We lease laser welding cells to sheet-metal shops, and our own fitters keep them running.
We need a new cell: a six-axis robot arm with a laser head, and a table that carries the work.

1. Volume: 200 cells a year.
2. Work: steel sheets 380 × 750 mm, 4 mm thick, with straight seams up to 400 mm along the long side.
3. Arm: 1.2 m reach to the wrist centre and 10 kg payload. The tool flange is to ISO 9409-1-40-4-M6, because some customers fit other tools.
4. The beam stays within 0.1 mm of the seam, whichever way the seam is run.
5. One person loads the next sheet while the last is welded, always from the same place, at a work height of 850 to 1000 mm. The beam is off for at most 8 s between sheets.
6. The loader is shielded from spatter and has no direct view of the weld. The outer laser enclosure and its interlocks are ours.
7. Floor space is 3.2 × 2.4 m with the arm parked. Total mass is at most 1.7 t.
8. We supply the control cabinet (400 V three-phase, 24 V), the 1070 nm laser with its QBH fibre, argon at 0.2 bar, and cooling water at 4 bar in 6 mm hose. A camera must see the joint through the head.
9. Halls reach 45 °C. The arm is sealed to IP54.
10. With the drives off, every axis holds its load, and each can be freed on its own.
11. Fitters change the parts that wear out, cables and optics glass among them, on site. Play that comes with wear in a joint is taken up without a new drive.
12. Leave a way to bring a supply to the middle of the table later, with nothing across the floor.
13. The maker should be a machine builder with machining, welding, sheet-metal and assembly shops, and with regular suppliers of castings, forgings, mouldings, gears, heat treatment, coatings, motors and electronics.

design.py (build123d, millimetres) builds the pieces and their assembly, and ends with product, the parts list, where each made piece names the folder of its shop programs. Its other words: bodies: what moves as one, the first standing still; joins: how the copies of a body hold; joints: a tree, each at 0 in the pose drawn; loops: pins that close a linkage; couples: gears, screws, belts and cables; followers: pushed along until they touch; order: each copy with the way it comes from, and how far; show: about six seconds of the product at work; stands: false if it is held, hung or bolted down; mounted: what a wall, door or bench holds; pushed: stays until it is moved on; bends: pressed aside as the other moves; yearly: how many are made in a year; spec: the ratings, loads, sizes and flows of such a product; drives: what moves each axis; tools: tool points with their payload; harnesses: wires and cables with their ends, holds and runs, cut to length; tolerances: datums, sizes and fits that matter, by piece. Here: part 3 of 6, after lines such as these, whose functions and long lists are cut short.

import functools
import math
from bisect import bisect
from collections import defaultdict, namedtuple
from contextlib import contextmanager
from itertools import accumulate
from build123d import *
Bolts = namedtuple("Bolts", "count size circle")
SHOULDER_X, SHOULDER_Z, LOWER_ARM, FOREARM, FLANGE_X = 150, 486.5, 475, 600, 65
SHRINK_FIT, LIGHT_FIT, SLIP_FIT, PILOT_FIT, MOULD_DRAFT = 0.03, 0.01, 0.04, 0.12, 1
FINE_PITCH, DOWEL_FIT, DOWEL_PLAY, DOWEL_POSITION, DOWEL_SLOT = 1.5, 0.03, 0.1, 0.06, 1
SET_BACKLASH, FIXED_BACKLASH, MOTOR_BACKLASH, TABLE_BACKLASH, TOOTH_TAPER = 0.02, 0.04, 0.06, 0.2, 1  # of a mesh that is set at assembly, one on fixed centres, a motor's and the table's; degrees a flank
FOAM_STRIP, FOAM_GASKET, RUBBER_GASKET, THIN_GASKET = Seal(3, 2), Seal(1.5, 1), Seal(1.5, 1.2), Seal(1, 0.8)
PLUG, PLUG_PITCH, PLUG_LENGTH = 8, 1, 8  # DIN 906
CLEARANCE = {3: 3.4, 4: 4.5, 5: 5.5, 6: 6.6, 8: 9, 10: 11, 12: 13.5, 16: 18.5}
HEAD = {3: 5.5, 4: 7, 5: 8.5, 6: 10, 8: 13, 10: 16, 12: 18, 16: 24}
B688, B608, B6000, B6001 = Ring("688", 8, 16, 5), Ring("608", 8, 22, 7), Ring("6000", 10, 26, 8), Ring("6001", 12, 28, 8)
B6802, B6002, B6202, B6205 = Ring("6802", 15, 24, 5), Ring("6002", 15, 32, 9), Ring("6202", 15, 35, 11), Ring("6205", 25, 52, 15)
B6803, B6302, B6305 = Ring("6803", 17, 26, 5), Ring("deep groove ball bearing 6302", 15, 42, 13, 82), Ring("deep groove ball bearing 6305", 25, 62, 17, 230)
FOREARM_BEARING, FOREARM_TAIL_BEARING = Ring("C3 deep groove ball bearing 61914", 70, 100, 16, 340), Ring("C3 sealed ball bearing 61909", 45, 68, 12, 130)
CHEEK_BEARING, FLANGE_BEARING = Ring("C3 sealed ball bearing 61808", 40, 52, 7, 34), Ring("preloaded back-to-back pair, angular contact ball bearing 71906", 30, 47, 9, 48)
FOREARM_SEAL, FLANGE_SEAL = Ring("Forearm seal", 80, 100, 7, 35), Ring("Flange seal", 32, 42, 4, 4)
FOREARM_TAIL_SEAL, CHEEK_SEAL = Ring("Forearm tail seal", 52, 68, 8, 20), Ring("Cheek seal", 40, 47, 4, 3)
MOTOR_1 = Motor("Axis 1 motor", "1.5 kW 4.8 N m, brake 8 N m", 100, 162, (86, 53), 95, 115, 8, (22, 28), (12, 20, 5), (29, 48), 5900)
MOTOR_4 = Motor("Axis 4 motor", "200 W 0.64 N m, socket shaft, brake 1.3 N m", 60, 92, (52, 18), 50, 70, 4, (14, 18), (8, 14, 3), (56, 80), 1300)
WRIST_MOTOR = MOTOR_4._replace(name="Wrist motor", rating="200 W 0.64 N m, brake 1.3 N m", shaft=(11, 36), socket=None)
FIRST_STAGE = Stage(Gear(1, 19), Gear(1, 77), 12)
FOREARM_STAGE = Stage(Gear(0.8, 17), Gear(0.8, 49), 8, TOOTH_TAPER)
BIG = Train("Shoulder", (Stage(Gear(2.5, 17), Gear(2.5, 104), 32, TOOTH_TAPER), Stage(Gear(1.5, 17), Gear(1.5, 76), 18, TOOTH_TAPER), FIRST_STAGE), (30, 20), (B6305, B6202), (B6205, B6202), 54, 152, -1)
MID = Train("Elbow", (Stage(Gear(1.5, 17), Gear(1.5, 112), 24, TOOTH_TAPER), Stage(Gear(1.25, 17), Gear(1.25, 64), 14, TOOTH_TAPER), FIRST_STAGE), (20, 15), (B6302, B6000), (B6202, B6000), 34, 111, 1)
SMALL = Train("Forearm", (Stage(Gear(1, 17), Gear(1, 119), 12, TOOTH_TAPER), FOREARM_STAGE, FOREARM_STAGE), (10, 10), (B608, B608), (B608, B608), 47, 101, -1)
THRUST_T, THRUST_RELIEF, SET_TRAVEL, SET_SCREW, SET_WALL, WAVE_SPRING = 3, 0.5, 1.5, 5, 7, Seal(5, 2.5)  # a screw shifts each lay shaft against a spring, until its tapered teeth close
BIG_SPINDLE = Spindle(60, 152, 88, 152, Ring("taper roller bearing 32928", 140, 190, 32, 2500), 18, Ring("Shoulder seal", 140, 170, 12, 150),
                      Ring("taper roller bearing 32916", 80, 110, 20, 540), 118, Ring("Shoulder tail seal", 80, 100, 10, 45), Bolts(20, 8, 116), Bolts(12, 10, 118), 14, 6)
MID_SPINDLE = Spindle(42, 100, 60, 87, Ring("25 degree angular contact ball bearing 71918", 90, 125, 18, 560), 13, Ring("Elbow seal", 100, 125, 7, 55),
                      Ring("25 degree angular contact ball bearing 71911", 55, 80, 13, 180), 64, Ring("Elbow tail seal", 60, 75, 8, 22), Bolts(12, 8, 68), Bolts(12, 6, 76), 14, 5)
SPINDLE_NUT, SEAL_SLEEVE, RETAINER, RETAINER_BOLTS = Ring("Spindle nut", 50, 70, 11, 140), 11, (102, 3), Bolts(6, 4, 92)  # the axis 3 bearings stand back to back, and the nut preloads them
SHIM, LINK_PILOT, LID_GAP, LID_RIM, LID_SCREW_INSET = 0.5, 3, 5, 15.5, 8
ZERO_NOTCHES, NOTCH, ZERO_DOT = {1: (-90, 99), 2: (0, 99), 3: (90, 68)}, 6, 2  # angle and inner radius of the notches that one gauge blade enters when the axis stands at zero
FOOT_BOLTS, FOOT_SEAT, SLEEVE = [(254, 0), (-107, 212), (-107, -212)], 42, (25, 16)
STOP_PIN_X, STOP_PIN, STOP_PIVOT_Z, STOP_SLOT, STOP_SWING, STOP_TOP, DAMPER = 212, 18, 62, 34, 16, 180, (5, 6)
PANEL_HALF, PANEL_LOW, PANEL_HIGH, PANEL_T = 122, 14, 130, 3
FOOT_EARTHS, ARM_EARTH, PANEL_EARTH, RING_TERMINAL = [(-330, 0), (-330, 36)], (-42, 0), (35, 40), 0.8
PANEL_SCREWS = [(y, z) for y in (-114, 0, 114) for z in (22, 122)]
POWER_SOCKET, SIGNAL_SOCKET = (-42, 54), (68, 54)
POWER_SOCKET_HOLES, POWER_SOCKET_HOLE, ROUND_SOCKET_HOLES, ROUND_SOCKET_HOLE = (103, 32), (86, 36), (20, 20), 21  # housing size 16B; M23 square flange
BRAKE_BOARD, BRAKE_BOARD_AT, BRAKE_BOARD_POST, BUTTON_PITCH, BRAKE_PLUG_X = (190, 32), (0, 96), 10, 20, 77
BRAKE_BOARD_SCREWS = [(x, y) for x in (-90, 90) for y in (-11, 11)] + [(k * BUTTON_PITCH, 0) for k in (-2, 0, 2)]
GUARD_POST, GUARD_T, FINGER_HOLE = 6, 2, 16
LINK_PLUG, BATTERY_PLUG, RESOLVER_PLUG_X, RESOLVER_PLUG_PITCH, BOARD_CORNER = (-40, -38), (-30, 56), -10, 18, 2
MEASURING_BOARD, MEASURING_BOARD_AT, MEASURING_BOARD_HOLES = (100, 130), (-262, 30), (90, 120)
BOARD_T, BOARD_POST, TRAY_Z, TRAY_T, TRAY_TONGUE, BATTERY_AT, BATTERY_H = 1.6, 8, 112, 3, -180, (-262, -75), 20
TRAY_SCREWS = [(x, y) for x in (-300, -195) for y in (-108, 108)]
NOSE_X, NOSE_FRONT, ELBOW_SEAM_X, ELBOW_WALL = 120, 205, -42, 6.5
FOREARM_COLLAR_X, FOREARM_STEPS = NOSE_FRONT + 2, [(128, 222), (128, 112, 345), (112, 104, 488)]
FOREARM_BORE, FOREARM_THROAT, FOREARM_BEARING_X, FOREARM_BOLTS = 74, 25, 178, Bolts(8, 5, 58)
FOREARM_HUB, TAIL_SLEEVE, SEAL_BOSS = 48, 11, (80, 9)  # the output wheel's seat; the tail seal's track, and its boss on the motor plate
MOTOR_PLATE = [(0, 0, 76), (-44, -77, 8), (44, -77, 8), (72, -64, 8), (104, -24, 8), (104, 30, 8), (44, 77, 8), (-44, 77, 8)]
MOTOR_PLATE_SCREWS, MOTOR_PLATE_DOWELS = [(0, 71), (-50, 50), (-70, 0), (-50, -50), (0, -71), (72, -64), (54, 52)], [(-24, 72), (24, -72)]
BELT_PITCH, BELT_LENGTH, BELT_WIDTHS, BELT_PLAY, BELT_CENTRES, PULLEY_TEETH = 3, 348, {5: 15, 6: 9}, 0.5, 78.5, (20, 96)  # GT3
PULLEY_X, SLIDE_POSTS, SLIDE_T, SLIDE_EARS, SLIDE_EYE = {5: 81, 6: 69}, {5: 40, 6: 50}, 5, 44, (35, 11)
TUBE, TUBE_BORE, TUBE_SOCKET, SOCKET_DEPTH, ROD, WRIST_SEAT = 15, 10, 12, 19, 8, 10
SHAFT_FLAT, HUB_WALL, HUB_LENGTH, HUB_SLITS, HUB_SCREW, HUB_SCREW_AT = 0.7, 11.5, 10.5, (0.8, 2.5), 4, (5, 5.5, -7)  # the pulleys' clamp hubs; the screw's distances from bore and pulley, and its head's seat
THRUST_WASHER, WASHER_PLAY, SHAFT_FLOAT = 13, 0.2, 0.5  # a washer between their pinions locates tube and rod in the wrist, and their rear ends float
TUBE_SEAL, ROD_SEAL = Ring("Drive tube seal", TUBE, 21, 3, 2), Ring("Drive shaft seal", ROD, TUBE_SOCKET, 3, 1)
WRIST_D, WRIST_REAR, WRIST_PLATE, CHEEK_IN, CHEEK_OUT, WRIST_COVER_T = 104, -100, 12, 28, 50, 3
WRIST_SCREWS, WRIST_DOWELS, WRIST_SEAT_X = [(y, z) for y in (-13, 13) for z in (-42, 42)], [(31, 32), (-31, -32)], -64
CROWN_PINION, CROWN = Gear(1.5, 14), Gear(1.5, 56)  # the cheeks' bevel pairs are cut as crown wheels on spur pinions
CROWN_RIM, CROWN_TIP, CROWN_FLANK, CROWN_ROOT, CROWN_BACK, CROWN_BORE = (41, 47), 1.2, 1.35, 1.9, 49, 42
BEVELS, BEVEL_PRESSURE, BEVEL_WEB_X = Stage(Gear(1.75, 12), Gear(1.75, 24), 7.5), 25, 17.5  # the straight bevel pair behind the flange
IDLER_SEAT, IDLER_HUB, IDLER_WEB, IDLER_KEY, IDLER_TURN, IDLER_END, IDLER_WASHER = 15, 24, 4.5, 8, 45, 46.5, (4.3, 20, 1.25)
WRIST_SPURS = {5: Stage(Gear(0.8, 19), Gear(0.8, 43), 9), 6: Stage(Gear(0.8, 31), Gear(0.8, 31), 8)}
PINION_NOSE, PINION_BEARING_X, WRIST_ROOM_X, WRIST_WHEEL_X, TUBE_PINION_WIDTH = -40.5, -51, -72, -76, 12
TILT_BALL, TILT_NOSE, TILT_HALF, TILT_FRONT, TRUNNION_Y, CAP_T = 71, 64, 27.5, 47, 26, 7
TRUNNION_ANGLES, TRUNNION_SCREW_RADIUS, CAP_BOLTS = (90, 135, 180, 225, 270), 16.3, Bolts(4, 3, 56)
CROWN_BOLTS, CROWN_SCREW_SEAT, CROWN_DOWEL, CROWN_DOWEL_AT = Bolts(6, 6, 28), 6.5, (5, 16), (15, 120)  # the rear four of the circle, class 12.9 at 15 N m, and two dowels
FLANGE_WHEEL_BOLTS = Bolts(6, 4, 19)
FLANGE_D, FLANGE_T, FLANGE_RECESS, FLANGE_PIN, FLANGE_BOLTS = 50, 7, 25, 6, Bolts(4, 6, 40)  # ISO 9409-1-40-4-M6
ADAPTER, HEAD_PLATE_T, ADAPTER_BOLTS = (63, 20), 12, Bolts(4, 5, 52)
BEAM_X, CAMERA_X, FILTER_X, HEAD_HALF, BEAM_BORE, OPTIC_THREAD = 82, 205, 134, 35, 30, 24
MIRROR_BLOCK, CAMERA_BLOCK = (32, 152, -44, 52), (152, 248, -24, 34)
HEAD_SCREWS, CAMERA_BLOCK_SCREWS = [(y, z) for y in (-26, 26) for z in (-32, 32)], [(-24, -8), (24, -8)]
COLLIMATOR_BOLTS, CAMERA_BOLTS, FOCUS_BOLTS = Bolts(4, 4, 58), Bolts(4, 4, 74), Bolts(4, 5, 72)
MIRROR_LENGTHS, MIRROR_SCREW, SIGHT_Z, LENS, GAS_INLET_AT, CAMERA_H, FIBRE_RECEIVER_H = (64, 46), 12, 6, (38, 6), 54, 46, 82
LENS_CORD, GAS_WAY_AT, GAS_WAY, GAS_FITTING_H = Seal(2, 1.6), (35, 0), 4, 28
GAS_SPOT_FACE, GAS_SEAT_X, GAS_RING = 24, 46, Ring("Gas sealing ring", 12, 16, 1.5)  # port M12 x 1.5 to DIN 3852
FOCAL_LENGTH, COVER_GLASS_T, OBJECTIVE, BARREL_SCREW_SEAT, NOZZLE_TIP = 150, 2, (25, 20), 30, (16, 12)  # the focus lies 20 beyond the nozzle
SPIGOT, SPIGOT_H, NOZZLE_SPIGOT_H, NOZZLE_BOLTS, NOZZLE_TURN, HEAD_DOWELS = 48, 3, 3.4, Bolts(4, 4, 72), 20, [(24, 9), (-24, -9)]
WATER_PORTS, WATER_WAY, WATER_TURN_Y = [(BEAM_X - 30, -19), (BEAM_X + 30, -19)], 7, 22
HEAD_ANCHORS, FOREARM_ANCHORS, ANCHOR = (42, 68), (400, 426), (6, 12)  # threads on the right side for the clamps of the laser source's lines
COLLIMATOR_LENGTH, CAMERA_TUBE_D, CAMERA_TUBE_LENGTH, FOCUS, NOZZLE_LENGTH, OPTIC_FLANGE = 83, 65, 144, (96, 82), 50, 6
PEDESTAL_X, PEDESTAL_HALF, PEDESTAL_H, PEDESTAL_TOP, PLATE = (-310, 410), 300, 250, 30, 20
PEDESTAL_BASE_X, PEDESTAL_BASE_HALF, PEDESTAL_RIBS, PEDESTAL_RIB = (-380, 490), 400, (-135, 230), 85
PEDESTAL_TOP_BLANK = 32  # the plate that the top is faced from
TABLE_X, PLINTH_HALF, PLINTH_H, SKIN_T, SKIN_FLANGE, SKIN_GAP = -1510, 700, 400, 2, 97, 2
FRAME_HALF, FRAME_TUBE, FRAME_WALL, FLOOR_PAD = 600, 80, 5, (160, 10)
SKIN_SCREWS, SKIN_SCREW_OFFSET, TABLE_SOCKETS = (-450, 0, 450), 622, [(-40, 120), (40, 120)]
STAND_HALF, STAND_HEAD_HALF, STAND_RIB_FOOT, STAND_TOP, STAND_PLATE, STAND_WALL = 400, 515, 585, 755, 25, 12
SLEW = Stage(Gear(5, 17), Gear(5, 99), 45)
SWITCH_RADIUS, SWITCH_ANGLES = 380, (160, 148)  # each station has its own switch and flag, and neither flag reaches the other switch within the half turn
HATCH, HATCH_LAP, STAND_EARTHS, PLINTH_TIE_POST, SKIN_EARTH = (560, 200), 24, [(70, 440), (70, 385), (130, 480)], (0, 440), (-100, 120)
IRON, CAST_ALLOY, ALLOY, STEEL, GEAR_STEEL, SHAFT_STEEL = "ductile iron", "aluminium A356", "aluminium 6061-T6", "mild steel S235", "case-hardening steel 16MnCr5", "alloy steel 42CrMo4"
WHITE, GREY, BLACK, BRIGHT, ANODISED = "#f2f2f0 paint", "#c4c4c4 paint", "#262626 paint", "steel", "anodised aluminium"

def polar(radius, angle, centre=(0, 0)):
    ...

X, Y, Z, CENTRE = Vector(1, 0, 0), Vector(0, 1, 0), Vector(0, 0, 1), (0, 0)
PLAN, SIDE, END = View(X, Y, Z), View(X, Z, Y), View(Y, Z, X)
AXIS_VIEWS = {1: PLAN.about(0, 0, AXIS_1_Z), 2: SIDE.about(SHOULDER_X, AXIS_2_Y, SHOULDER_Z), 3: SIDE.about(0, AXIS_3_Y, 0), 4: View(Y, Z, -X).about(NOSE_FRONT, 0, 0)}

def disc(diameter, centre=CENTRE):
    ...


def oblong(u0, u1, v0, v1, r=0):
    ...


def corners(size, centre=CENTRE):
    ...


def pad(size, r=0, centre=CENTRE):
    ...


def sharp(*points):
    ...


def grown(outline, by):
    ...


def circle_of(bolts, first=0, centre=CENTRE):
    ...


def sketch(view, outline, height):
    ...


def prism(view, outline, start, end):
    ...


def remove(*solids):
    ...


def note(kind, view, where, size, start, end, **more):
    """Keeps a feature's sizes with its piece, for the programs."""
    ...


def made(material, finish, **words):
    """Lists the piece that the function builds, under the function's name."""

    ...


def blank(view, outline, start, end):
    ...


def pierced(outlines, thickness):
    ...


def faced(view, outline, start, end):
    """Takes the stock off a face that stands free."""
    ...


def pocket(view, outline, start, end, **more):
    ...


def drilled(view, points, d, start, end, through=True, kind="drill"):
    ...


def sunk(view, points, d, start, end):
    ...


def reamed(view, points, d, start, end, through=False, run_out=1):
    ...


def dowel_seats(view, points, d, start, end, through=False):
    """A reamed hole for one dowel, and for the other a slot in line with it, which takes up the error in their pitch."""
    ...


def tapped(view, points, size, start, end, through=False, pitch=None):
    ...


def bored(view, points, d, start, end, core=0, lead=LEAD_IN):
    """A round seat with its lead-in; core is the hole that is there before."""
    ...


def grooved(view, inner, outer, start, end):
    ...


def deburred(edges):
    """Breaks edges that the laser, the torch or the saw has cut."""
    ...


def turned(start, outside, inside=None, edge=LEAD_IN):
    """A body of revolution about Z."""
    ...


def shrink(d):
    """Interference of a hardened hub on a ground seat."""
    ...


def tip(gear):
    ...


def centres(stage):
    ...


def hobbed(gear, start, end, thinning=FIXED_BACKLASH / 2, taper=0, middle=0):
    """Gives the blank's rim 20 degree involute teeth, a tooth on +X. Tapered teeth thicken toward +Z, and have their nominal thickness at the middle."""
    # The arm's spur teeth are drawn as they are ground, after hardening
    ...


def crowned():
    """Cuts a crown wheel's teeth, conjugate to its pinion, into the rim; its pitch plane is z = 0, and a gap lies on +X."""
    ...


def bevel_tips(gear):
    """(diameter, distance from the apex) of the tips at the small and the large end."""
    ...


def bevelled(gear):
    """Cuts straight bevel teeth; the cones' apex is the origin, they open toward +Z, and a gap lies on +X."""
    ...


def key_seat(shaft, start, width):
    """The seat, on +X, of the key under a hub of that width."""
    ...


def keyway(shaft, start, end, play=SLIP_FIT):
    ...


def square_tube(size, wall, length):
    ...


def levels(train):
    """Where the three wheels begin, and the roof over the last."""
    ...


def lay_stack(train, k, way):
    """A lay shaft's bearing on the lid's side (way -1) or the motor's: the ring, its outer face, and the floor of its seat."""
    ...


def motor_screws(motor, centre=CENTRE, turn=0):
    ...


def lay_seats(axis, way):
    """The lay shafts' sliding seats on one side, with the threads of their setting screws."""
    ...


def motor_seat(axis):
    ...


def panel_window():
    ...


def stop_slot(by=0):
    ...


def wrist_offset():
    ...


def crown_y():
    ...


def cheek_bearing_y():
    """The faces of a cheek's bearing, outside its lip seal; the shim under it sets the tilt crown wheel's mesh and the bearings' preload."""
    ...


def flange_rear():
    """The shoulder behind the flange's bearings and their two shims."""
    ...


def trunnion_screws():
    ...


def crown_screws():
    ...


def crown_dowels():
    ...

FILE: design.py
@made(GEAR_STEEL, BRIGHT)
def make_elbow_seal_sleeve():
    """Carries the nut's preload to the tail bearing, and is the tail seal's track"""
    with BuildPart() as part:
        turned(0, [(MID_SPINDLE.tail_seal.bore, SEAL_SLEEVE)], [(MID_SPINDLE.tail_bearing.journal + SLIP_FIT, SEAL_SLEEVE)])
    return part.part


@made(STEEL, BRIGHT)
def make_elbow_bearing_retainer():
    """The shoulder of the tail bearing's outer ring"""
    d, thickness = RETAINER
    return cut_plate(disc(d), thickness, [disc(MID_SPINDLE.tail_bearing.outside - 7), *(disc(CLEARANCE[RETAINER_BOLTS.size], p) for p in circle_of(RETAINER_BOLTS))])


def shim(outside, bore):
    """Its thickness is picked from the measured depths and widths, before the pieces go together."""
    return cut_plate(disc(outside), SHIM, [disc(bore)])


@made("steel DC01", BRIGHT)
def make_shoulder_preload_shim():
    return shim(BIG_SPINDLE.bearing.outside - 0.6, BIG_SPINDLE.bearing.outside - 12)


def thrust_disc(train, k):
    """Takes the setting screw's tip, and bears on the outer ring alone."""
    ring = lay_stack(train, k, train.set_from)[0]
    with BuildPart() as part:
        blank(PLAN, disc(ring.outside - 0.6), 0, THRUST_T)
        bored(PLAN, [CENTRE], round(0.82 * ring.outside), THRUST_T, THRUST_T - THRUST_RELIEF, lead=0)
    return part.part


@made(STEEL, BRIGHT)
def make_thrust_disc_62():
    return thrust_disc(BIG, 0)


@made(STEEL, BRIGHT)
def make_thrust_disc_35():
    return thrust_disc(BIG, 1)


@made(STEEL, BRIGHT)
def make_thrust_disc_26():
    return thrust_disc(MID, 1)


@made(STEEL, BRIGHT)
def make_thrust_disc_22():
    return thrust_disc(SMALL, 0)


def output_wheel(train, bore, bolts):
    _, gear, width, taper = train.stages[0]
    with BuildPart() as part:
        turned(0, [(tip(gear), width)], [(bore, width / 2), (round(tip(gear) - 14 * gear.module), width)])
        drilled(PLAN, circle_of(bolts, 15), CLEARANCE[bolts.size], 0, width / 2)
        hobbed(gear, 0, width, SET_BACKLASH / 2, -taper, width / 2)
    return part.part


@made(GEAR_STEEL, BRIGHT)
def make_shoulder_output_wheel():
    return output_wheel(BIG, BIG_SPINDLE.hub, BIG_SPINDLE.wheel_bolts)


@made(GEAR_STEEL, BRIGHT)
def make_elbow_output_wheel():
    return output_wheel(MID, MID_SPINDLE.hub, MID_SPINDLE.wheel_bolts)


@made(GEAR_STEEL, BRIGHT)
def make_forearm_output_wheel():
    return output_wheel(SMALL, FOREARM_HUB, FOREARM_BOLTS)


def lay_shaft(train, k):
    """The slow (0) or fast (1) shaft: a pinion, and the seat of the next stage's wheel beside it."""
    stage, near, far, seat, width = train.stages[k], train.lid_bearings[k], train.bearings[k], train.seats[k], train.stages[k + 1].width
    start, end, roof = levels(train)[k] - 1, levels(train)[k + 1], levels(train)[3]
    with BuildPart() as part:
        turned(train.floor - near.width + 0.5, [(near.journal, train.floor), (seat - 0.5, start), (tip(stage.pinion), end), (seat + shrink(seat), end + width), (seat - 0.5, roof), (far.journal, roof + far.width - 0.5)], edge=0.3)
        key_seat(seat, end, width)
        hobbed(stage.pinion, start, end, SET_BACKLASH / 2, stage.taper, start + 1 + stage.width / 2)
    return part.part


def lay_wheel(stage, bore, backlash=SET_BACKLASH):
    with BuildPart() as part:
        turned(0, [(tip(stage.wheel), stage.width)], [(bore, stage.width)])
        keyway(bore, 0, stage.width)
        hobbed(stage.wheel, 0, stage.width, backlash / 2, -stage.taper, stage.width / 2)
    return part.part


@made(GEAR_STEEL, BRIGHT)
def make_shoulder_slow_shaft():
    return lay_shaft(BIG, 0)


@made(GEAR_STEEL, BRIGHT)
def make_shoulder_fast_shaft():
    return lay_shaft(BIG, 1)


@made(GEAR_STEEL, BRIGHT)
def make_elbow_slow_shaft():
    return lay_shaft(MID, 0)


@made(GEAR_STEEL, BRIGHT)
def make_elbow_fast_shaft():
    return lay_shaft(MID, 1)


@made(GEAR_STEEL, BRIGHT)
def make_forearm_slow_shaft():
    return lay_shaft(SMALL, 0)


@made(GEAR_STEEL, BRIGHT)
def make_forearm_fast_shaft():
    return lay_shaft(SMALL, 1)


@made(GEAR_STEEL, BRIGHT)
def make_shoulder_slow_wheel():
    return lay_wheel(BIG.stages[1], BIG.seats[0])


@made(GEAR_STEEL, BRIGHT)
def make_shoulder_fast_wheel():
    return lay_wheel(BIG.stages[2], BIG.seats[1])


@made(GEAR_STEEL, BRIGHT)
def make_elbow_slow_wheel():
    return lay_wheel(MID.stages[1], MID.seats[0])


@made(GEAR_STEEL, BRIGHT)
def make_elbow_fast_wheel():
    return lay_wheel(MID.stages[2], MID.seats[1])


@made(GEAR_STEEL, BRIGHT)
def make_forearm_lay_wheel():
    return lay_wheel(FOREARM_STAGE, SMALL.seats[0])


def motor_pinion(stage, motor):
    """The axial screw draws its chilled shank into the rotor, so that the motor's bearings take none of the force."""
    (shank, depth, screw), width = motor.socket, stage.width + 2
    with BuildPart() as part:
        turned(0, [(tip(stage.pinion), width), (shank + shrink(shank), width + depth - 1)], [(HEAD[screw] + 0.5, screw), (CLEARANCE[screw], width + depth - 1)], 0.3)
        hobbed(stage.pinion, 0, width, MOTOR_BACKLASH - SET_BACKLASH / 2, stage.taper, width / 2)
    return part.part


@made(GEAR_STEEL, BRIGHT)
def make_motor_pinion():
    return motor_pinion(FIRST_STAGE, MOTOR_1)


@made(GEAR_STEEL, BRIGHT)
def make_forearm_motor_pinion():
    return motor_pinion(FOREARM_STAGE, MOTOR_4)

# ================================================================ Forearm and wrist


@made(ALLOY, WHITE)
def make_forearm():
    wheel, tail, end = NOSE_FRONT - levels(SMALL)[0], FOREARM_TAIL_BEARING, FOREARM_STEPS[-1][-1]
    start, collar, flank = NOSE_X - tail.width, FOREARM_STEPS[0][0] / 2, FOREARM_STEPS[-1][0] / 2 - 1
    with BuildPart() as part:
        turned(start, [(tail.journal, NOSE_X + TAIL_SLEEVE), (FOREARM_HUB - 0.5, wheel - SMALL.stages[0].width / 2), (FOREARM_HUB + SHRINK_FIT, wheel), (FOREARM_BEARING.journal, FOREARM_COLLAR_X), *FOREARM_STEPS],
               [(B6002.seat, start + B6002.width), (FOREARM_THROAT, end)])
        bored(PLAN, [CENTRE], FOREARM_BORE, end, FOREARM_STEPS[0][-1] + 8)
        tapped(PLAN, circle_of(FOREARM_BOLTS, -15), FOREARM_BOLTS.size, wheel, wheel + 11)
        tapped(PLAN, WRIST_SCREWS, 6, end, end - 14)
        reamed(PLAN, WRIST_DOWELS, 5 + DOWEL_PLAY, end, end - 9, run_out=0)
        drilled(END, [(0, FOREARM_COLLAR_X + 3)], ZERO_DOT, -collar, 1 - collar, False)  # the zero mark of axis 4
        tapped(END, [(0, x) for x in FOREARM_ANCHORS], ANCHOR[0], -flank, ANCHOR[1] - flank)
    return part.part


@made(GEAR_STEEL, BRIGHT)
def make_forearm_wear_sleeve():
    """The hard track of the forearm's lip seal"""
    length = FOREARM_COLLAR_X - FOREARM_BEARING_X - FOREARM_BEARING.width
    with BuildPart() as part:
        turned(0, [(FOREARM_SEAL.bore, length)], [(FOREARM_BEARING.journal - 0.06, length)])
    return part.part


@made(GEAR_STEEL, BRIGHT)
def make_forearm_tail_sleeve():
    """The hard track of the tail seal, and the tail bearing's shoulder"""
    with BuildPart() as part:
        turned(0, [(FOREARM_TAIL_SEAL.bore, TAIL_SLEEVE)], [(FOREARM_TAIL_BEARING.journal - 0.04, TAIL_SLEEVE)])
    return part.part


@made(ALLOY, "aluminium")
def make_forearm_spacer():
    """Clamps the front bearing from the output wheel"""
    length = FOREARM_BEARING_X - NOSE_FRONT + levels(SMALL)[0]
    with BuildPart() as part:
        turned(0, [(FOREARM_BEARING.bore + 8, length)], [(FOREARM_BEARING.bore + 0.2, length)])
    return part.part


def slide_ears(axis):
    return [(y, BELT_CENTRES * (1 if axis == 6 else -1)) for y in (-SLIDE_EARS, SLIDE_EARS)]


@made(ALLOY, "aluminium")
def make_motor_plate():
    """Closes the axis 4 gears and carries the three wrist motors"""
    view, roof, tail = AXIS_VIEWS[4], levels(SMALL)[3], FOREARM_TAIL_BEARING
    with BuildPart() as part:
        blank(view, MOTOR_PLATE, SMALL.top, roof - SEAL_BOSS[1])
        grooved(view, SEAL_BOSS[0], 2 * math.ceil(max(math.hypot(u, v) + r + 1 for u, v, r in MOTOR_PLATE)), roof - SEAL_BOSS[1], roof)
        bored(view, [CENTRE], tail.alloy_seat, roof - SEAL_BOSS[1], roof + tail.width)
        bored(view, [CENTRE], tail.outside - 8, roof + tail.width, SMALL.top + 0.5, lead=0)
        lay_seats(4, 1)
        drilled(view, MOTOR_PLATE_SCREWS, CLEARANCE[5], roof, SMALL.top)
        dowel_seats(view, MOTOR_PLATE_DOWELS, 6, roof, SMALL.top, through=True)
        motor_seat(4)
        tapped(view, slide_ears(5) + slide_ears(6), 6, SMALL.top, SMALL.top - 10.5)
    return part.part


@made(STEEL, "zinc steel")
def make_motor_slide():
    """Its slots let the motor slide: a spring balance, hooked into the two eyes through the window, tensions the belt"""
    with BuildPart() as part:
        blank(PLAN, [(25, 25, 5), (-25, 25, 5), (-SLIDE_EARS, 0, 9), (-25, -25, 5), (25, -25, 5), (SLIDE_EARS, 0, 9)], 0, SLIDE_T)
        pierced([disc(WRIST_MOTOR.pilot + 0.4), *([(x, 1.5, 3.3), (x, -1.5, 3.3)] for x in (-SLIDE_EARS, SLIDE_EARS))], SLIDE_T)
        drilled(PLAN, [(side * SLIDE_EYE[0], SLIDE_EYE[1]) for side in (1, -1)], 4, SLIDE_T, 0)
        tapped(PLAN, motor_screws(WRIST_MOTOR), WRIST_MOTOR.screw, SLIDE_T, 0, through=True)
    return part.part


def pulley_d(teeth):
    return round(BELT_PITCH * teeth / math.pi - 0.76, 2)


def pulley_width(axis):
    return BELT_WIDTHS[axis] + BELT_PLAY


def belt_teeth(teeth, start, end):
    """GT3 grooves."""
    points = circle_of(Bolts(teeth, 0, pulley_d(teeth) - 0.5))
    drilled(PLAN, points, 2, start, end, kind="notch")


def hub_screw(axis):
    (shaft, face, way), (out, along, _) = {5: (TUBE, pulley_width(5), 1), 6: (ROD, 0, -1)}[axis], HUB_SCREW_AT
    return shaft / 2 + out, face + way * along


def pilot_hole(shaft):
    return math.floor(shaft - 2 * SHAFT_FLAT)


def flatted_bore(shaft, start, end):
    """Broached to the shaft's size, with the flat on +X."""
    flat = shaft / 2 - SHAFT_FLAT
    note("flatted", PLAN, CENTRE, shaft, start, end, flat=flat)
    remove(prism(PLAN, disc(shaft), start, end) & prism(PLAN, oblong(-shaft, flat, -shaft, shaft), start, end))


def clamp_hub(shaft, face, way, screw):
    """Two slits free the hub's -X half as a jaw; the screw draws it shut, and presses the shaft onto the flat of the bore."""
    rim, (across, along), seat = shaft / 2 + HUB_WALL, HUB_SLITS, HUB_SCREW_AT[2]
    floor, top = face + way * 0.1, face + way * (HUB_LENGTH + 1)
    note("slits", PLAN, [CENTRE], rim + 1, top, floor, across=across, along=along)
    remove(prism(PLAN, oblong(-rim - 1, 0, -rim - 1, rim + 1), floor, floor + way * across), prism(PLAN, oblong(-along, 0, 0, rim + 1), floor, top))
    sunk(END, [screw], HEAD[HUB_SCREW] + 0.5, -rim, seat)
    drilled(END, [screw], CLEARANCE[HUB_SCREW], seat, -along)
    tapped(END, [screw], HUB_SCREW, 0, rim, through=True)


def pulley_stop():
    """The end of the tube's flat, which keeps the axis 5 pulley off the tube's rear bearing."""
    return NOSE_X - FOREARM_TAIL_BEARING.width - SHAFT_FLOAT


@made(ALLOY, "aluminium")
def make_axis_5_pulley():
    length, width = pulley_stop() - PULLEY_X[5], pulley_width(5)
    with BuildPart() as part:
        turned(0, [(pulley_d(PULLEY_TEETH[1]), width), (TUBE + 2 * HUB_WALL, width + HUB_LENGTH), (20, length)], [(B608.seat, B608.width), (pilot_hole(TUBE), length)], 0.3)
        flatted_bore(TUBE, B608.width, length)
        clamp_hub(TUBE, width, 1, hub_screw(5))
        for face in (0, width):
            belt_teeth(PULLEY_TEETH[1], face, width / 2)
    return part.part


@made(ALLOY, "aluminium")
def make_axis_6_pulley():
    length = PULLEY_X[5] - PULLEY_X[6]
    with BuildPart() as part:
        turned(-HUB_LENGTH, [(ROD + 2 * HUB_WALL, 0), (pulley_d(PULLEY_TEETH[1]), pulley_width(6)), (12, length)], [(pilot_hole(ROD), length)], 0.3)
        flatted_bore(ROD, -HUB_LENGTH, length)
        clamp_hub(ROD, 0, -1, hub_screw(6))
        belt_teeth(PULLEY_TEETH[1], pulley_width(6), 0)
    return part.part


def tube_span():
    return PULLEY_X[5] + B608.width + 1, FOREARM + WRIST_REAR


def rod_span():
    return PULLEY_X[6] - HUB_LENGTH - 1, FOREARM + WRIST_ROOM_X + B688.width


def shaft_flat(d, start, end):
    """Runs out at the shaft's rear end, so that the shaft draws out of its pulley with the wrist."""
    pocket(END, oblong(-d / 2 - 3, d / 2 + 3, start - 4, end, 3.2), d / 2 + 0.1, d / 2 - SHAFT_FLAT)


@made("steel C45", BRIGHT)
def make_axis_5_drive_tube():
    """Its rear end is ground to g6, and floats in its bearing as the aluminium forearm warms"""
    start, end = tube_span()
    with BuildPart() as part:
        turned(start, [(TUBE - LIGHT_FIT, NOSE_X), (TUBE, end)], [(TUBE_BORE, end - SOCKET_DEPTH), (TUBE_SOCKET, end)], 0.3)
        shaft_flat(TUBE, start, pulley_stop())
    return part.part


@made("steel C45", BRIGHT)
def make_axis_6_drive_shaft():
    """Its rear end is ground to g6, and floats in its bearing as the aluminium forearm warms"""
    start, end = rod_span()
    with BuildPart() as part:
        turned(start, [(ROD - LIGHT_FIT, PULLEY_X[5] + B608.width + 2), (B688.journal, end)])
        shaft_flat(ROD, start, PULLEY_X[5] + 0.5)
        key_seat(ROD, FOREARM + WRIST_WHEEL_X - WRIST_SPURS[6].width, 12)
    return part.part


@made(GEAR_STEEL, BRIGHT)
def make_tube_pinion():
    gear, width = WRIST_SPURS[5].pinion, TUBE_PINION_WIDTH
    with BuildPart() as part:
        turned(-15, [(TUBE_SOCKET + SHRINK_FIT, 0), (tip(gear), width)], [(ROD + 1, width)], 0.3)
        hobbed(gear, 0, width)
    return part.part


@made("phosphor bronze", "bronze")
def make_wrist_thrust_washer():
    """Runs in the grease between the two pinions, so that tube and rod are shut in between their front bearings"""
    thickness = WRIST_WHEEL_X - WRIST_SPURS[6].width - WRIST_REAR - TUBE_PINION_WIDTH - WASHER_PLAY
    with BuildPart() as part:
        turned(0, [(THRUST_WASHER, thickness)], [(ROD + WASHER_PLAY, thickness)], 0.3)
    return part.part


def hubbed_wheel(gear, width, bore, hub, length):
    with BuildPart() as part:
        turned(0, [(tip(gear), width), (hub, length)], [(bore, length)], 0.3)
        keyway(round(bore), 0, length)
        hobbed(gear, 0, width)
    return part.part


@made(GEAR_STEEL, BRIGHT)
def make_drive_shaft_pinion():
    stage = WRIST_SPURS[6]
    return hubbed_wheel(stage.pinion, stage.width, B688.journal - shrink(ROD), 12.5, stage.width + 3.5)


@made(GEAR_STEEL, BRIGHT)
def make_axis_5_wrist_wheel():
    return hubbed_wheel(WRIST_SPURS[5].wheel, WRIST_SPURS[5].width, WRIST_SEAT, 17, WRIST_WHEEL_X - WRIST_REAR - 2)


@made(GEAR_STEEL, BRIGHT)
def make_axis_6_wrist_wheel():
    return hubbed_wheel(WRIST_SPURS[6].wheel, WRIST_SPURS[6].width, WRIST_SEAT, 17, 12)


@made(GEAR_STEEL, BRIGHT)
def make_wrist_pinion_shaft():
    with BuildPart() as part:
        turned(WRIST_REAR - B608.width + 0.5, [(B608.journal, WRIST_REAR), (WRIST_SEAT + shrink(WRIST_SEAT), WRIST_WHEEL_X), (B6001.journal, PINION_BEARING_X), (16, PINION_BEARING_X + 2), (tip(CROWN_PINION), PINION_NOSE)], edge=0.3)
        key_seat(WRIST_SEAT, WRIST_WHEEL_X - 10, 8)
        hobbed(CROWN_PINION, PINION_BEARING_X + 2, PINION_NOSE)
    return part.part


@made(ALLOY, WHITE)
def make_wrist_plate():
    back, pinions = WRIST_REAR - WRIST_PLATE, [(side * wrist_offset(), 0) for side in (1, -1)]
    with BuildPart() as part:
        blank(END, disc(WRIST_D), back, WRIST_REAR)
        bored(END, [CENTRE], B6802.seat, WRIST_REAR, WRIST_REAR - B6802.width, lead=0.3)
        bored(END, pinions, B608.seat, WRIST_REAR, WRIST_REAR - B608.width - 0.3, lead=0.3)
        reamed(END, [CENTRE], TUBE_SEAL.outside, WRIST_REAR - B6802.width, back, through=True)
        drilled(END, WRIST_SCREWS, CLEARANCE[6], WRIST_REAR, back)
        dowel_seats(END, WRIST_DOWELS, 5, WRIST_REAR, back, through=True)
    return part.part


def cheek_height(y):
    """A distance from the wrist's middle plane, as a height over a crown wheel's pitch plane."""
    return round(crown_y() - y, 3)


@made(GEAR_STEEL, BRIGHT)
def make_tilt_crown_wheel():
    with BuildPart() as part:
        turned(cheek_height(CROWN_BACK), [(2 * CROWN_RIM[1], CROWN_TIP)], [(CROWN_BORE, cheek_height(trunnion_back())), (2 * CROWN_RIM[0], CROWN_TIP)], 0.3)
        crowned()
    return part.part


@made(SHAFT_STEEL, BRIGHT)
def make_tilt_crown_hub():
    """The crown wheel is shrunk onto its head, which holds three times the brake's torque; its foot is screwed and dowelled to the tilt housing"""
    seat = CROWN_BACK - CROWN_SCREW_SEAT
    with BuildPart() as part:
        turned(TRUNNION_Y, [(CHEEK_BEARING.journal, cheek_bearing_y()[1]), (CHEEK_BEARING.bore + 3.5, trunnion_back()), (CROWN_BORE + 2 * SHRINK_FIT, CROWN_BACK)], edge=0.3)
        sunk(PLAN, crown_screws(), HEAD[CROWN_BOLTS.size] + 0.5, CROWN_BACK, seat)
        drilled(PLAN, crown_screws(), CLEARANCE[CROWN_BOLTS.size], seat, TRUNNION_Y)
        reamed(PLAN, crown_dowels(), CROWN_DOWEL[0], TRUNNION_Y, TRUNNION_Y + CROWN_DOWEL[1] / 2 + 0.5)
    return part.part


def trunnion_back():
    return cheek_bearing_y()[1] + 1.5


@made(GEAR_STEEL, BRIGHT)
def make_idler_crown_wheel():
    """The trunnion's screws are driven through the holes in its web."""
    back, web = cheek_height(CROWN_BACK), cheek_height(CROWN_BACK - IDLER_WEB)
    with BuildPart() as part:
        turned(back, [(2 * CROWN_RIM[1], CROWN_TIP)], [(IDLER_WASHER[1] + 1, cheek_height(IDLER_END)), (IDLER_SEAT, CROWN_TIP)], 0.3)
        grooved(PLAN, IDLER_HUB, 2 * CROWN_RIM[0], CROWN_TIP, web)
        drilled(PLAN, circle_of(Bolts(8, 3, 2 * TRUNNION_SCREW_RADIUS)), HEAD[3] + 1, web, back)
        keyway(IDLER_SEAT, back, CROWN_TIP)
        crowned()
    return part.part


def idler_shoulder():
    """Behind the shim that sets the idler crown wheel's mesh."""
    return crown_y() - CROWN_TIP - SHIM


@made(GEAR_STEEL, BRIGHT)
def make_idler_shaft():
    (small, toe), (large, heel) = bevel_tips(BEVELS.pinion)
    end = IDLER_END - 0.3
    with BuildPart() as part:
        turned(-B608.width / 2, [(B608.journal, B608.width / 2), (9.5, toe), (small, large, heel), (large, heel + 1), (B6803.bore + 2.5, TRUNNION_Y), (B6803.journal, idler_shoulder()), (IDLER_SEAT + SHRINK_FIT, end)], edge=0.3)
        key_seat(IDLER_SEAT, IDLER_END - IDLER_KEY - 2, IDLER_KEY + 2)
        tapped(PLAN, [CENTRE], 4, end, end - 10)
        bevelled(BEVELS.pinion)
    return part.part


@made(SHAFT_STEEL, BRIGHT)
def make_trunnion():
    shoulder = TRUNNION_Y + B6803.width + SHIM
    with BuildPart() as part:
        turned(TRUNNION_Y, [(CHEEK_BEARING.journal, cheek_bearing_y()[1]), (CHEEK_BEARING.bore + 3.5, trunnion_back())], [(B6803.seat, shoulder), (23, shoulder + 1.5), (IDLER_HUB + 2.2, trunnion_back())], 0.3)
        drilled(PLAN, trunnion_screws(), CLEARANCE[3], trunnion_back(), TRUNNION_Y)
    return part.part


@made("steel DC01", BRIGHT)
def make_cheek_shim():
    return shim(CHEEK_BEARING.outside - 0.6, CHEEK_BEARING.outside - 6)


@made("steel DC01", BRIGHT)
def make_bevel_pinion_shim():
    return shim(B6803.outside - 0.6, B6803.outside - 4.5)


@made("steel DC01", BRIGHT)
def make_idler_crown_shim():
    return shim(IDLER_SEAT + 6, IDLER_SEAT + 0.4)


@made("steel DC01", BRIGHT)
def make_flange_outer_shim():
    return shim(FLANGE_BEARING.outside - 0.6, FLANGE_BEARING.outside - 6)


@made("steel DC01", BRIGHT)
def make_flange_inner_shim():
    return shim(FLANGE_BEARING.bore + 5, FLANGE_BEARING.bore + 0.4)


@made(GEAR_STEEL, BRIGHT)
def make_flange_bevel_wheel():
    (small, toe), (large, heel) = bevel_tips(BEVELS.wheel)
    with BuildPart() as part:
        turned(toe, [(small, large, heel), (large, BEVEL_WEB_X + 3), (FLANGE_BEARING.bore + 5, flange_rear()), (12 - SLIP_FIT, flange_rear() + 3)], edge=0.3)
        bored(PLAN, [CENTRE], math.floor(small), toe, BEVEL_WEB_X, lead=0)
        drilled(PLAN, circle_of(FLANGE_WHEEL_BOLTS), CLEARANCE[FLANGE_WHEEL_BOLTS.size], BEVEL_WEB_X, flange_rear())
        bevelled(BEVELS.wheel)
    return part.part


@made(SHAFT_STEEL, BRIGHT)
def make_tool_flange():
    rear, back = flange_rear(), FLANGE_X - FLANGE_T
    with BuildPart() as part:
        turned(rear, [(FLANGE_BEARING.journal, TILT_FRONT - SHIM), (FLANGE_SEAL.bore, back), (FLANGE_D, FLANGE_X)], [(12, rear + 4), (0, FLANGE_X - 6), (FLANGE_RECESS, FLANGE_X)], 0.3)
        tapped(PLAN, circle_of(FLANGE_WHEEL_BOLTS), FLANGE_WHEEL_BOLTS.size, rear, rear + 9)
        tapped(PLAN, circle_of(FLANGE_BOLTS, 45), FLANGE_BOLTS.size, FLANGE_X, back, through=True)
        reamed(PLAN, [(0, FLANGE_BOLTS.circle / 2)], FLANGE_PIN, FLANGE_X, back, through=True)
        drilled(END, [(0, back + FLANGE_T / 2)], ZERO_DOT, -FLANGE_D / 2, 1 - FLANGE_D / 2, False)
    return part.part


@made(STEEL, WHITE)
def make_flange_cap():
    """Holds the flange's bearings and its seal"""
    with BuildPart() as part:
        blank(PLAN, pad((2 * TILT_HALF,) * 2, 17), 0, CAP_T)
        bored(PLAN, [CENTRE], FLANGE_SEAL.outside, CAP_T, -0.5, lead=0.3)
        drilled(PLAN, circle_of(CAP_BOLTS, 45), CLEARANCE[3], CAP_T, 0)
        pocket(PLAN, [(x - TILT_HALF, 0, ZERO_DOT / 2) for x in (3, -1)], CAP_T, CAP_T - 1)
    return part.part


# ================================================================ Fittings of the foot


@made(SHAFT_STEEL, WHITE)
def make_stop_pin():
    with BuildPart() as part:
        turned(-10, [(STOP_PIN, STOP_TOP - STOP_PIVOT_Z)], edge=1)
        drilled(END, [CENTRE], 8.2, STOP_PIN / 2, -STOP_PIN / 2)
    return part.part


@made("rubber NBR", "black rubber")
def make_stop_damper():
    """Keeps the stop pin upright and cushions it"""
    with BuildPart() as part:
        blank(PLAN, [(u - STOP_PIN_X, v, r) for u, v, r in stop_slot(DAMPER[0] - 0.1)], 0, DAMPER[1])
        pierced([disc(STOP_PIN)], DAMPER[1])
    return part.part


def brake_board_posts():
    return [(BRAKE_BOARD_AT[0] + x, BRAKE_BOARD_AT[1] + y) for x, y in BRAKE_BOARD_SCREWS]


def button_spots():
    return [(BRAKE_BOARD_AT[0] + BUTTON_PITCH * (k - 2.5), BRAKE_BOARD_AT[1]) for k in range(6)]


@made(STEEL, GREY)
def make_connector_plate():
    with BuildPart() as part:
        blank(PLAN, oblong(-PANEL_HALF, PANEL_HALF, PANEL_LOW, PANEL_HIGH, 6), 0, PANEL_T)
        pierced([pad(POWER_SOCKET_HOLE, 3, POWER_SOCKET), disc(ROUND_SOCKET_HOLE, SIGNAL_SOCKET), *(disc(7, p) for p in button_spots()), *(disc(CLEARANCE[5], p) for p in [*PANEL_SCREWS, PANEL_EARTH]),
                 *(disc(CLEARANCE[3], p) for p in brake_board_posts()), *(disc(CLEARANCE[4], p) for p in corners(POWER_SOCKET_HOLES, POWER_SOCKET))], PANEL_T)
        tapped(PLAN, corners(ROUND_SOCKET_HOLES, SIGNAL_SOCKET), 3, PANEL_T, 0, through=True)
    return part.part


@made(STEEL, GREY)
def make_button_guard():
    """The brake release buttons lie 6.6 behind its face, where only a fingertip reaches them"""
    return cut_plate(pad(BRAKE_BOARD, 4, BRAKE_BOARD_AT), GUARD_T, [*(disc(FINGER_HOLE, p) for p in button_spots()), *(disc(CLEARANCE[3], p) for p in brake_board_posts()[:4])])


@made("rubber NBR", "black rubber")
def make_connector_plate_gasket():
    """Under the connector plate"""
    return cut_plate(oblong(-PANEL_HALF, PANEL_HALF, PANEL_LOW, PANEL_HIGH, 6), RUBBER_GASKET.free, [panel_window(), *(disc(CLEARANCE[5], p) for p in PANEL_SCREWS)])


def battery_screws():
    return [(BATTERY_AT[0] + x, BATTERY_AT[1]) for x in (-36, 36)]


@made(STEEL, "zinc steel")
def make_board_bracket():
    """Carries the measuring board and its battery; the harness is tied to its tongue"""
    front, tongue = TRAY_SCREWS[-1], TRAY_TONGUE
    with BuildPart() as part:
        blank(PLAN, [(*front, 10), (-308, 108, 10), (-308, -108, 10), (front[0], -108, 10), (tongue, 0, 10)], 0, TRAY_T)
        pierced([*(disc(CLEARANCE[5], p) for p in TRAY_SCREWS), disc(CLEARANCE[6], (tongue, 0))], TRAY_T)
        tapped(PLAN, corners(MEASURING_BOARD_HOLES, MEASURING_BOARD_AT) + battery_screws(), 3, TRAY_T, 0, through=True)
    return part.part


def resolver_plug(axis):
    return (RESOLVER_PLUG_X, RESOLVER_PLUG_PITCH * (axis - 3.5))


def resolver_nets(axis):
    """The three windings' pairs, then their three screens."""
    return ["EXCITE_A" if axis < 4 else "EXCITE_B", "GND", *(f"{winding}{axis}_{end}" for winding in ("SIN", "COS") for end in "AB"), "GND", "GND", "GND"]


def circuit_board(size, fixing):
    with BuildPart() as part:
        blank(PLAN, pad(size, BOARD_CORNER), 0, BOARD_T)
        pierced([disc(3.2, p) for p in fixing], BOARD_T)
    return part.part


@made("FR4", "green plastic")
def make_measuring_board():
    return circuit_board(MEASURING_BOARD, corners(MEASURING_BOARD_HOLES))


@made("FR4", "green plastic")
def make_brake_release_board():
    return circuit_board(BRAKE_BOARD, BRAKE_BOARD_SCREWS)


# ================================================================ Welding head


@made(ALLOY, ANODISED)
def make_tool_adapter():
    d, length = ADAPTER
    with BuildPart() as part:
        turned(-4, [(FLANGE_RECESS - SLIP_FIT, 0), (d, length)])
        sunk(PLAN, circle_of(FLANGE_BOLTS, 45), 11, length, 10)
        drilled(PLAN, circle_of(FLANGE_BOLTS, 45), CLEARANCE[6], 10, 0)
        tapped(PLAN, circle_of(ADAPTER_BOLTS), 5, length, length - 9)
        reamed(PLAN, [(0, FLANGE_BOLTS.circle / 2)], FLANGE_PIN + DOWEL_FIT, 0, 5)
        reamed(PLAN, HEAD_DOWELS, 4, length, length - 9)
    return part.part


@made(ALLOY, ANODISED)
def make_head_plate():
    back, front, half = ADAPTER[1], ADAPTER[1] + HEAD_PLATE_T, HEAD_HALF + 3
    with BuildPart() as part:
        blank(END, oblong(-half, half, -70, 84, 8), back, front)
        sunk(END, circle_of(ADAPTER_BOLTS), 10, front, front - 8)
        drilled(END, circle_of(ADAPTER_BOLTS) + HEAD_SCREWS, CLEARANCE[5], front, back)
        drilled(END, HEAD_DOWELS, CLEARANCE[4], front, back)
        tapped(SIDE, [(back + HEAD_PLATE_T / 2, z) for z in HEAD_ANCHORS], ANCHOR[0], -half, ANCHOR[1] - half)
    return part.part


def water_plug():
    return WATER_TURN_Y, WATER_PORTS[0][1]


@made(ALLOY, ANODISED)
def make_mirror_block():
    (back, front, low, high), beam = MIRROR_BLOCK, (BEAM_X, 0)
    with BuildPart() as part:
        blank(PLAN, oblong(back, front, -HEAD_HALF, HEAD_HALF, 4), low, high)
        bored(PLAN, [beam], BEAM_BORE + SLIP_FIT, high, high - MIRROR_LENGTHS[0])
        tapped(PLAN, circle_of(COLLIMATOR_BOLTS, 45, beam), 4, high, high - 8)
        tapped(PLAN, [(FILTER_X, 0)], 12, high, high - 12)
        drilled(PLAN, [(FILTER_X, 0)], 6, high, SIGHT_Z)  # the optics breathe through the filter
        drilled(PLAN, [beam], 22, low, high - MIRROR_LENGTHS[0])
        tapped(PLAN, circle_of(FOCUS_BOLTS, 45, beam), 5, low, low + 13)
        bored(PLAN, [beam], SPIGOT, low, low + SPIGOT_H)
        tapped(END, HEAD_SCREWS, 5, back, back + 9)
        dowel_seats(END, HEAD_DOWELS, 4, back, back + 9)
        drilled(SIDE, WATER_PORTS, WATER_WAY, -HEAD_HALF, WATER_TURN_Y + WATER_WAY / 2, False)  # the cooling water runs round the beam, over the lens
        tapped(SIDE, WATER_PORTS, PLUG, -HEAD_HALF, 9 - HEAD_HALF, pitch=PLUG_PITCH)
        drilled(END, [water_plug()], WATER_WAY, back, WATER_PORTS[1][0] + 1, False)
        tapped(END, [water_plug()], PLUG, back, back + PLUG_LENGTH + 3, pitch=PLUG_PITCH)
        tapped(END, CAMERA_BLOCK_SCREWS, 5, front, front - 11)
        drilled(END, [(0, SIGHT_Z)], 18, front, BEAM_X + 10)
        tapped(SIDE, [(BEAM_X, high - MIRROR_SCREW)], 5, -HEAD_HALF, 1 - BEAM_BORE / 2, through=True)
    return part.part


@made(ALLOY, "#2f62ad paint")
def make_camera_block():
    (back, front, low, high), sight = CAMERA_BLOCK, (CAMERA_X, 0)
    with BuildPart() as part:
        blank(PLAN, oblong(back, front, -HEAD_HALF, HEAD_HALF, 4), low, high)
        bored(PLAN, [sight], BEAM_BORE + SLIP_FIT, high, high - MIRROR_LENGTHS[1])
        tapped(PLAN, circle_of(CAMERA_BOLTS, 45, sight), 4, high, high - 8)
        drilled(END, [(0, SIGHT_Z)], 18, back, CAMERA_X - 10)
        drilled(END, CAMERA_BLOCK_SCREWS, CLEARANCE[5], back, back + 50)
        sunk(END, CAMERA_BLOCK_SCREWS, 10, front, back + 50)
        tapped(SIDE, [(CAMERA_X, high - MIRROR_SCREW)], 5, -HEAD_HALF, 1 - BEAM_BORE / 2, through=True)
    return part.part


def optic_tube(bolts, steps, seat=()):
    length = steps[-1][-1]
    turned(-SPIGOT_H, [(BEAM_BORE, 0), (bolts.circle + 10, OPTIC_FLANGE), *steps], [*seat, (OPTIC_THREAD - FINE_PITCH, length)])
    drilled(PLAN, circle_of(bolts, 45), CLEARANCE[bolts.size], 0, OPTIC_FLANGE)
    tapped(PLAN, [CENTRE], OPTIC_THREAD, length, length - 10, pitch=FINE_PITCH)


@made(ALLOY, ANODISED)
def make_collimator_tube():
    with BuildPart() as part:
        optic_tube(COLLIMATOR_BOLTS, [(48, 50), (38, COLLIMATOR_LENGTH)])
    return part.part


@made(ALLOY, ANODISED)
def make_camera_tube():
    d, length = OBJECTIVE
    with BuildPart() as part:
        optic_tube(CAMERA_BOLTS, [(CAMERA_TUBE_D, 110), (CAMERA_TUBE_D, 48, 126), (48, CAMERA_TUBE_LENGTH)], [(d + SLIP_FIT, length + 3)])
        tapped(SIDE, [(0, 0.7 * length)], 5, -CAMERA_TUBE_D / 2, 1 - d / 2, through=True)  # the objective slides to focus, and is locked
    return part.part


def lens_seat():
    return LENS[1] + LENS_CORD.fitted - SPIGOT_H


def glass_roof():
    """The floor of the recess in the barrel that takes the nozzle's spigot."""
    return FOCUS[1] - COVER_GLASS_T - LENS_CORD.fitted


@made(ALLOY, ANODISED)
def make_focus_barrel():
    d, length = FOCUS
    with BuildPart() as part:
        turned(0.2 - SPIGOT_H, [(SPIGOT - SLIP_FIT, 0), (d - 10, 24), (d, length)], [(LENS[0] + SLIP_FIT, lens_seat()), (LENS[0] - 6, glass_roof()), (SPIGOT, length)])
        sunk(PLAN, circle_of(FOCUS_BOLTS, 45), 10, length, BARREL_SCREW_SEAT)
        drilled(PLAN, circle_of(FOCUS_BOLTS, 45), CLEARANCE[FOCUS_BOLTS.size], 0, BARREL_SCREW_SEAT)
        tapped(PLAN, circle_of(NOZZLE_BOLTS, NOZZLE_TURN), NOZZLE_BOLTS.size, length, length - 10)
        sunk(END, [(0, GAS_INLET_AT)], GAS_SPOT_FACE, d / 2, GAS_SEAT_X)
        tapped(END, [(0, GAS_INLET_AT)], GAS_RING.bore, GAS_SEAT_X, GAS_SEAT_X - 10, pitch=FINE_PITCH)
        drilled(PLAN, [GAS_WAY_AT], GAS_WAY, length, GAS_INLET_AT)  # takes the shield gas past the cover glass
    return part.part

@made(ALLOY, ANODISED)
def make_nozzle():
    """The cover glass lies in its spigot, and comes off with it; lens and barrel stay in place."""
    size, end = NOZZLE_TIP[0], NOZZLE_LENGTH - NOZZLE_TIP[1]
    with BuildPart() as part:
        turned(-NOZZLE_SPIGOT_H, [(SPIGOT - SLIP_FIT, 0), (NOZZLE_BOLTS.circle + 14, OPTIC_FLANGE), (60, 31, end)], [(LENS[0] + 0.2, 0), (18, 24), (size - 1, end)])
        drilled(PLAN, circle_of(NOZZLE_BOLTS, NOZZLE_TURN), CLEARANCE[NOZZLE_BOLTS.size], 0, OPTIC_FLANGE)
        pocket(PLAN, [(*GAS_WAY_AT, 3), (5, 0, 3)], -NOZZLE_SPIGOT_H, OPTIC_FLANGE / 2)  # the gas sweeps the cover glass on its way to the bore
        tapped(PLAN, [CENTRE], size, end, end - 10, pitch=1)
    return part.part


# ================================================================ Pedestal, table and portal


def cut_plate(outline, thickness, openings=()):
    with BuildPart() as part:
        blank(PLAN, outline, 0, thickness)
        if openings:
            pierced(openings, thickness)
    return part.part


def deburred_plate(outline, thickness):
    with BuildPart() as part:
        blank(PLAN, outline, 0, thickness)
        deburred(part.faces().filter_by(Plane.XY).edges())
    return part.part


@made(STEEL, BLACK)
def make_pedestal_base():
    (x0, x1), half = PEDESTAL_BASE_X, PEDESTAL_BASE_HALF
    with BuildPart() as part:
        blank(PLAN, oblong(x0, x1, -half, half, 6), 0, PLATE)
        pierced([disc(22, p) for p in corners((x1 - x0 - 90, 2 * half - 90), ((x0 + x1) / 2, 0))], PLATE)
        deburred(part.faces().filter_by(Plane.XY).edges())
    return part.part


@made(STEEL, BLACK)
def make_pedestal_top():
    """Faced after welding, flat within 0.2 under the foot's sole"""
    outline = oblong(-PEDESTAL_X[1], -PEDESTAL_X[0], -PEDESTAL_HALF, PEDESTAL_HALF, 3)
    with BuildPart() as part:
        blank(PLAN, outline, 0, PEDESTAL_TOP_BLANK)
        faced(PLAN, outline, PEDESTAL_TOP_BLANK, PEDESTAL_TOP)
        deburred(part.faces().filter_by(Plane.XY).edges())
        reamed(PLAN, FOOT_BOLTS[1:], SLEEVE[0], PEDESTAL_TOP, PEDESTAL_TOP - SLEEVE[1] / 2, run_out=0)
        tapped(PLAN, FOOT_BOLTS, 16, PEDESTAL_TOP, 0, through=True)
    return part.part


def pedestal_web_h():
    return PEDESTAL_H - PEDESTAL_TOP - PLATE


@made(STEEL, BLACK)
def make_pedestal_web():
    return deburred_plate(oblong(*PEDESTAL_X, 0, pedestal_web_h()), PLATE)


@made(STEEL, BLACK)
def make_pedestal_rib():
    return deburred_plate(sharp((0, 0), (PEDESTAL_RIB, 0), (PEDESTAL_RIB, 10), (12, pedestal_web_h() + 15), (0, pedestal_web_h() + 15)), PLATE)


def frame_top():
    return PLINTH_H - SKIN_T


@made(STEEL, WHITE)
def make_floor_pad():
    size, thickness = FLOOR_PAD
    return cut_plate(pad((size, size), 6), thickness, [disc(14, p) for p in [CENTRE, *corners((size - 44, size - 44))]])


@made(STEEL, WHITE)
def make_plinth_leg():
    with BuildPart() as part:
        square_tube(FRAME_TUBE, FRAME_WALL, frame_top() - FLOOR_PAD[1])
    return part.part


@made(STEEL, WHITE)
def make_plinth_rail():
    half = FRAME_HALF - FRAME_TUBE / 2
    with BuildPart() as part:
        square_tube(FRAME_TUBE, FRAME_WALL, 2 * half)
        tapped(SIDE, [(SKIN_SCREW_OFFSET - FRAME_HALF, half + s) for s in SKIN_SCREWS], 5, FRAME_TUBE / 2, FRAME_TUBE / 2 - FRAME_WALL, through=True)
    return part.part


def skin_flange():
    """The flat of a skin's top flange, mitred at both ends; X points outward from the table's axis."""
    inner, outer = PLINTH_HALF - SKIN_FLANGE, PLINTH_HALF - 2 * SKIN_T
    return [(outer, outer - 0.5), (inner, inner - 0.5), (inner, 0.5 - inner), (outer, 0.5 - outer)]


def plinth_skin(sockets):
    half, bend = PLINTH_HALF - SKIN_T - 0.3, skin_flange()[0]
    corner = oblong(0, PLINTH_HALF, -50, PLINTH_H, 2 * SKIN_T)
    with BuildPart() as fold:
        extrude(sketch(SIDE, corner, -bend[1]) - sketch(SIDE, grown(corner, -SKIN_T), -bend[1]), 2 * bend[1], dir=Y)
        add(prism(SIDE, oblong(bend[0], PLINTH_HALF, PLINTH_H - 2 * SKIN_T, PLINTH_H), -half, half), mode=Mode.INTERSECT)
    with BuildPart() as part:
        extrude(sketch(PLAN, sharp(*skin_flange()), frame_top()), SKIN_T, dir=Z)
        extrude(sketch(END, oblong(-half, half, SKIN_GAP, PLINTH_H - 2 * SKIN_T), PLINTH_HALF), SKIN_T, dir=-X)
        deburred(part.edges().filter_by(lambda edge: min(edge.length, fold.part.distance_to(edge.center())) > 2 * SKIN_T))
        add(fold.part)
        drilled(PLAN, [(SKIN_SCREW_OFFSET, s) for s in SKIN_SCREWS], CLEARANCE[6], PLINTH_H, frame_top())
        if sockets:
            drilled(END, sockets, ROUND_SOCKET_HOLE, PLINTH_HALF, PLINTH_HALF - SKIN_T)
            drilled(END, [p for spot in sockets for p in corners(ROUND_SOCKET_HOLES, spot)], CLEARANCE[3], PLINTH_HALF, PLINTH_HALF - SKIN_T)
            drilled(END, [SKIN_EARTH], CLEARANCE[5], PLINTH_HALF, PLINTH_HALF - SKIN_T)
    return part.part


@made("steel DC01", WHITE)
def make_plinth_skin():
    return plinth_skin([])


@made("steel DC01", WHITE)
def make_plinth_socket_skin():
    """The far side, where the table's two cables plug in"""
    return plinth_skin(TABLE_SOCKETS)


def stand_h():
    return STAND_TOP - frame_top() - 2 * STAND_PLATE


@made(STEEL, GREY)
def make_stand_foot_plate():
    with BuildPart() as part:
        blank(PLAN, pad((2 * FRAME_HALF,) * 2, 6), 0, STAND_PLATE)
        pierced([pad((2 * STAND_HALF - 80,) * 2, 40)], STAND_PLATE)
        deburred(part.faces().filter_by(Plane.XY).edges())
        tapped(PLAN, STAND_EARTHS, 5, 0, 11)
        tapped(PLAN, [PLINTH_TIE_POST], 6, 0, 11)
    return part.part


def wall_outline():
    return oblong(STAND_WALL - STAND_HALF, STAND_HALF, 0, stand_h())


@made(STEEL, GREY)
def make_stand_wall():
    return cut_plate(wall_outline(), STAND_WALL)


def hatch_outline():
    return pad(HATCH, 10, (0, stand_h() / 2))


def hatch_screws():
    return [p for share in (1, 1 / 3) for p in corners((share * (HATCH[0] - 20), HATCH[1] + HATCH_LAP), (0, stand_h() / 2))]


@made(STEEL, GREY)
def make_stand_hatch_wall():
    """The far wall: motor, index bolt, switches and the ring's grease nipple are reached through it"""
    with BuildPart() as part:
        blank(PLAN, wall_outline(), 0, STAND_WALL)
        pierced([hatch_outline()], STAND_WALL)
        tapped(PLAN, hatch_screws(), 5, 0, STAND_WALL, through=True)
    return part.part


@made("steel DC01", GREY)
def make_stand_hatch():
    return cut_plate(grown(hatch_outline(), HATCH_LAP), SKIN_T, [disc(CLEARANCE[6], p) for p in hatch_screws()])


@made(STEEL, GREY)
def make_stand_rib():
    return deburred_plate(sharp((STAND_HALF, 0), (STAND_RIB_FOOT, 0), (STAND_HEAD_HALF - 3, stand_h()), (STAND_HALF, stand_h())), STAND_WALL)


def switch_spots():
    return [polar(SWITCH_RADIUS, angle) for angle in SWITCH_ANGLES]


def table_motor_spot():
    return (0, centres(SLEW))
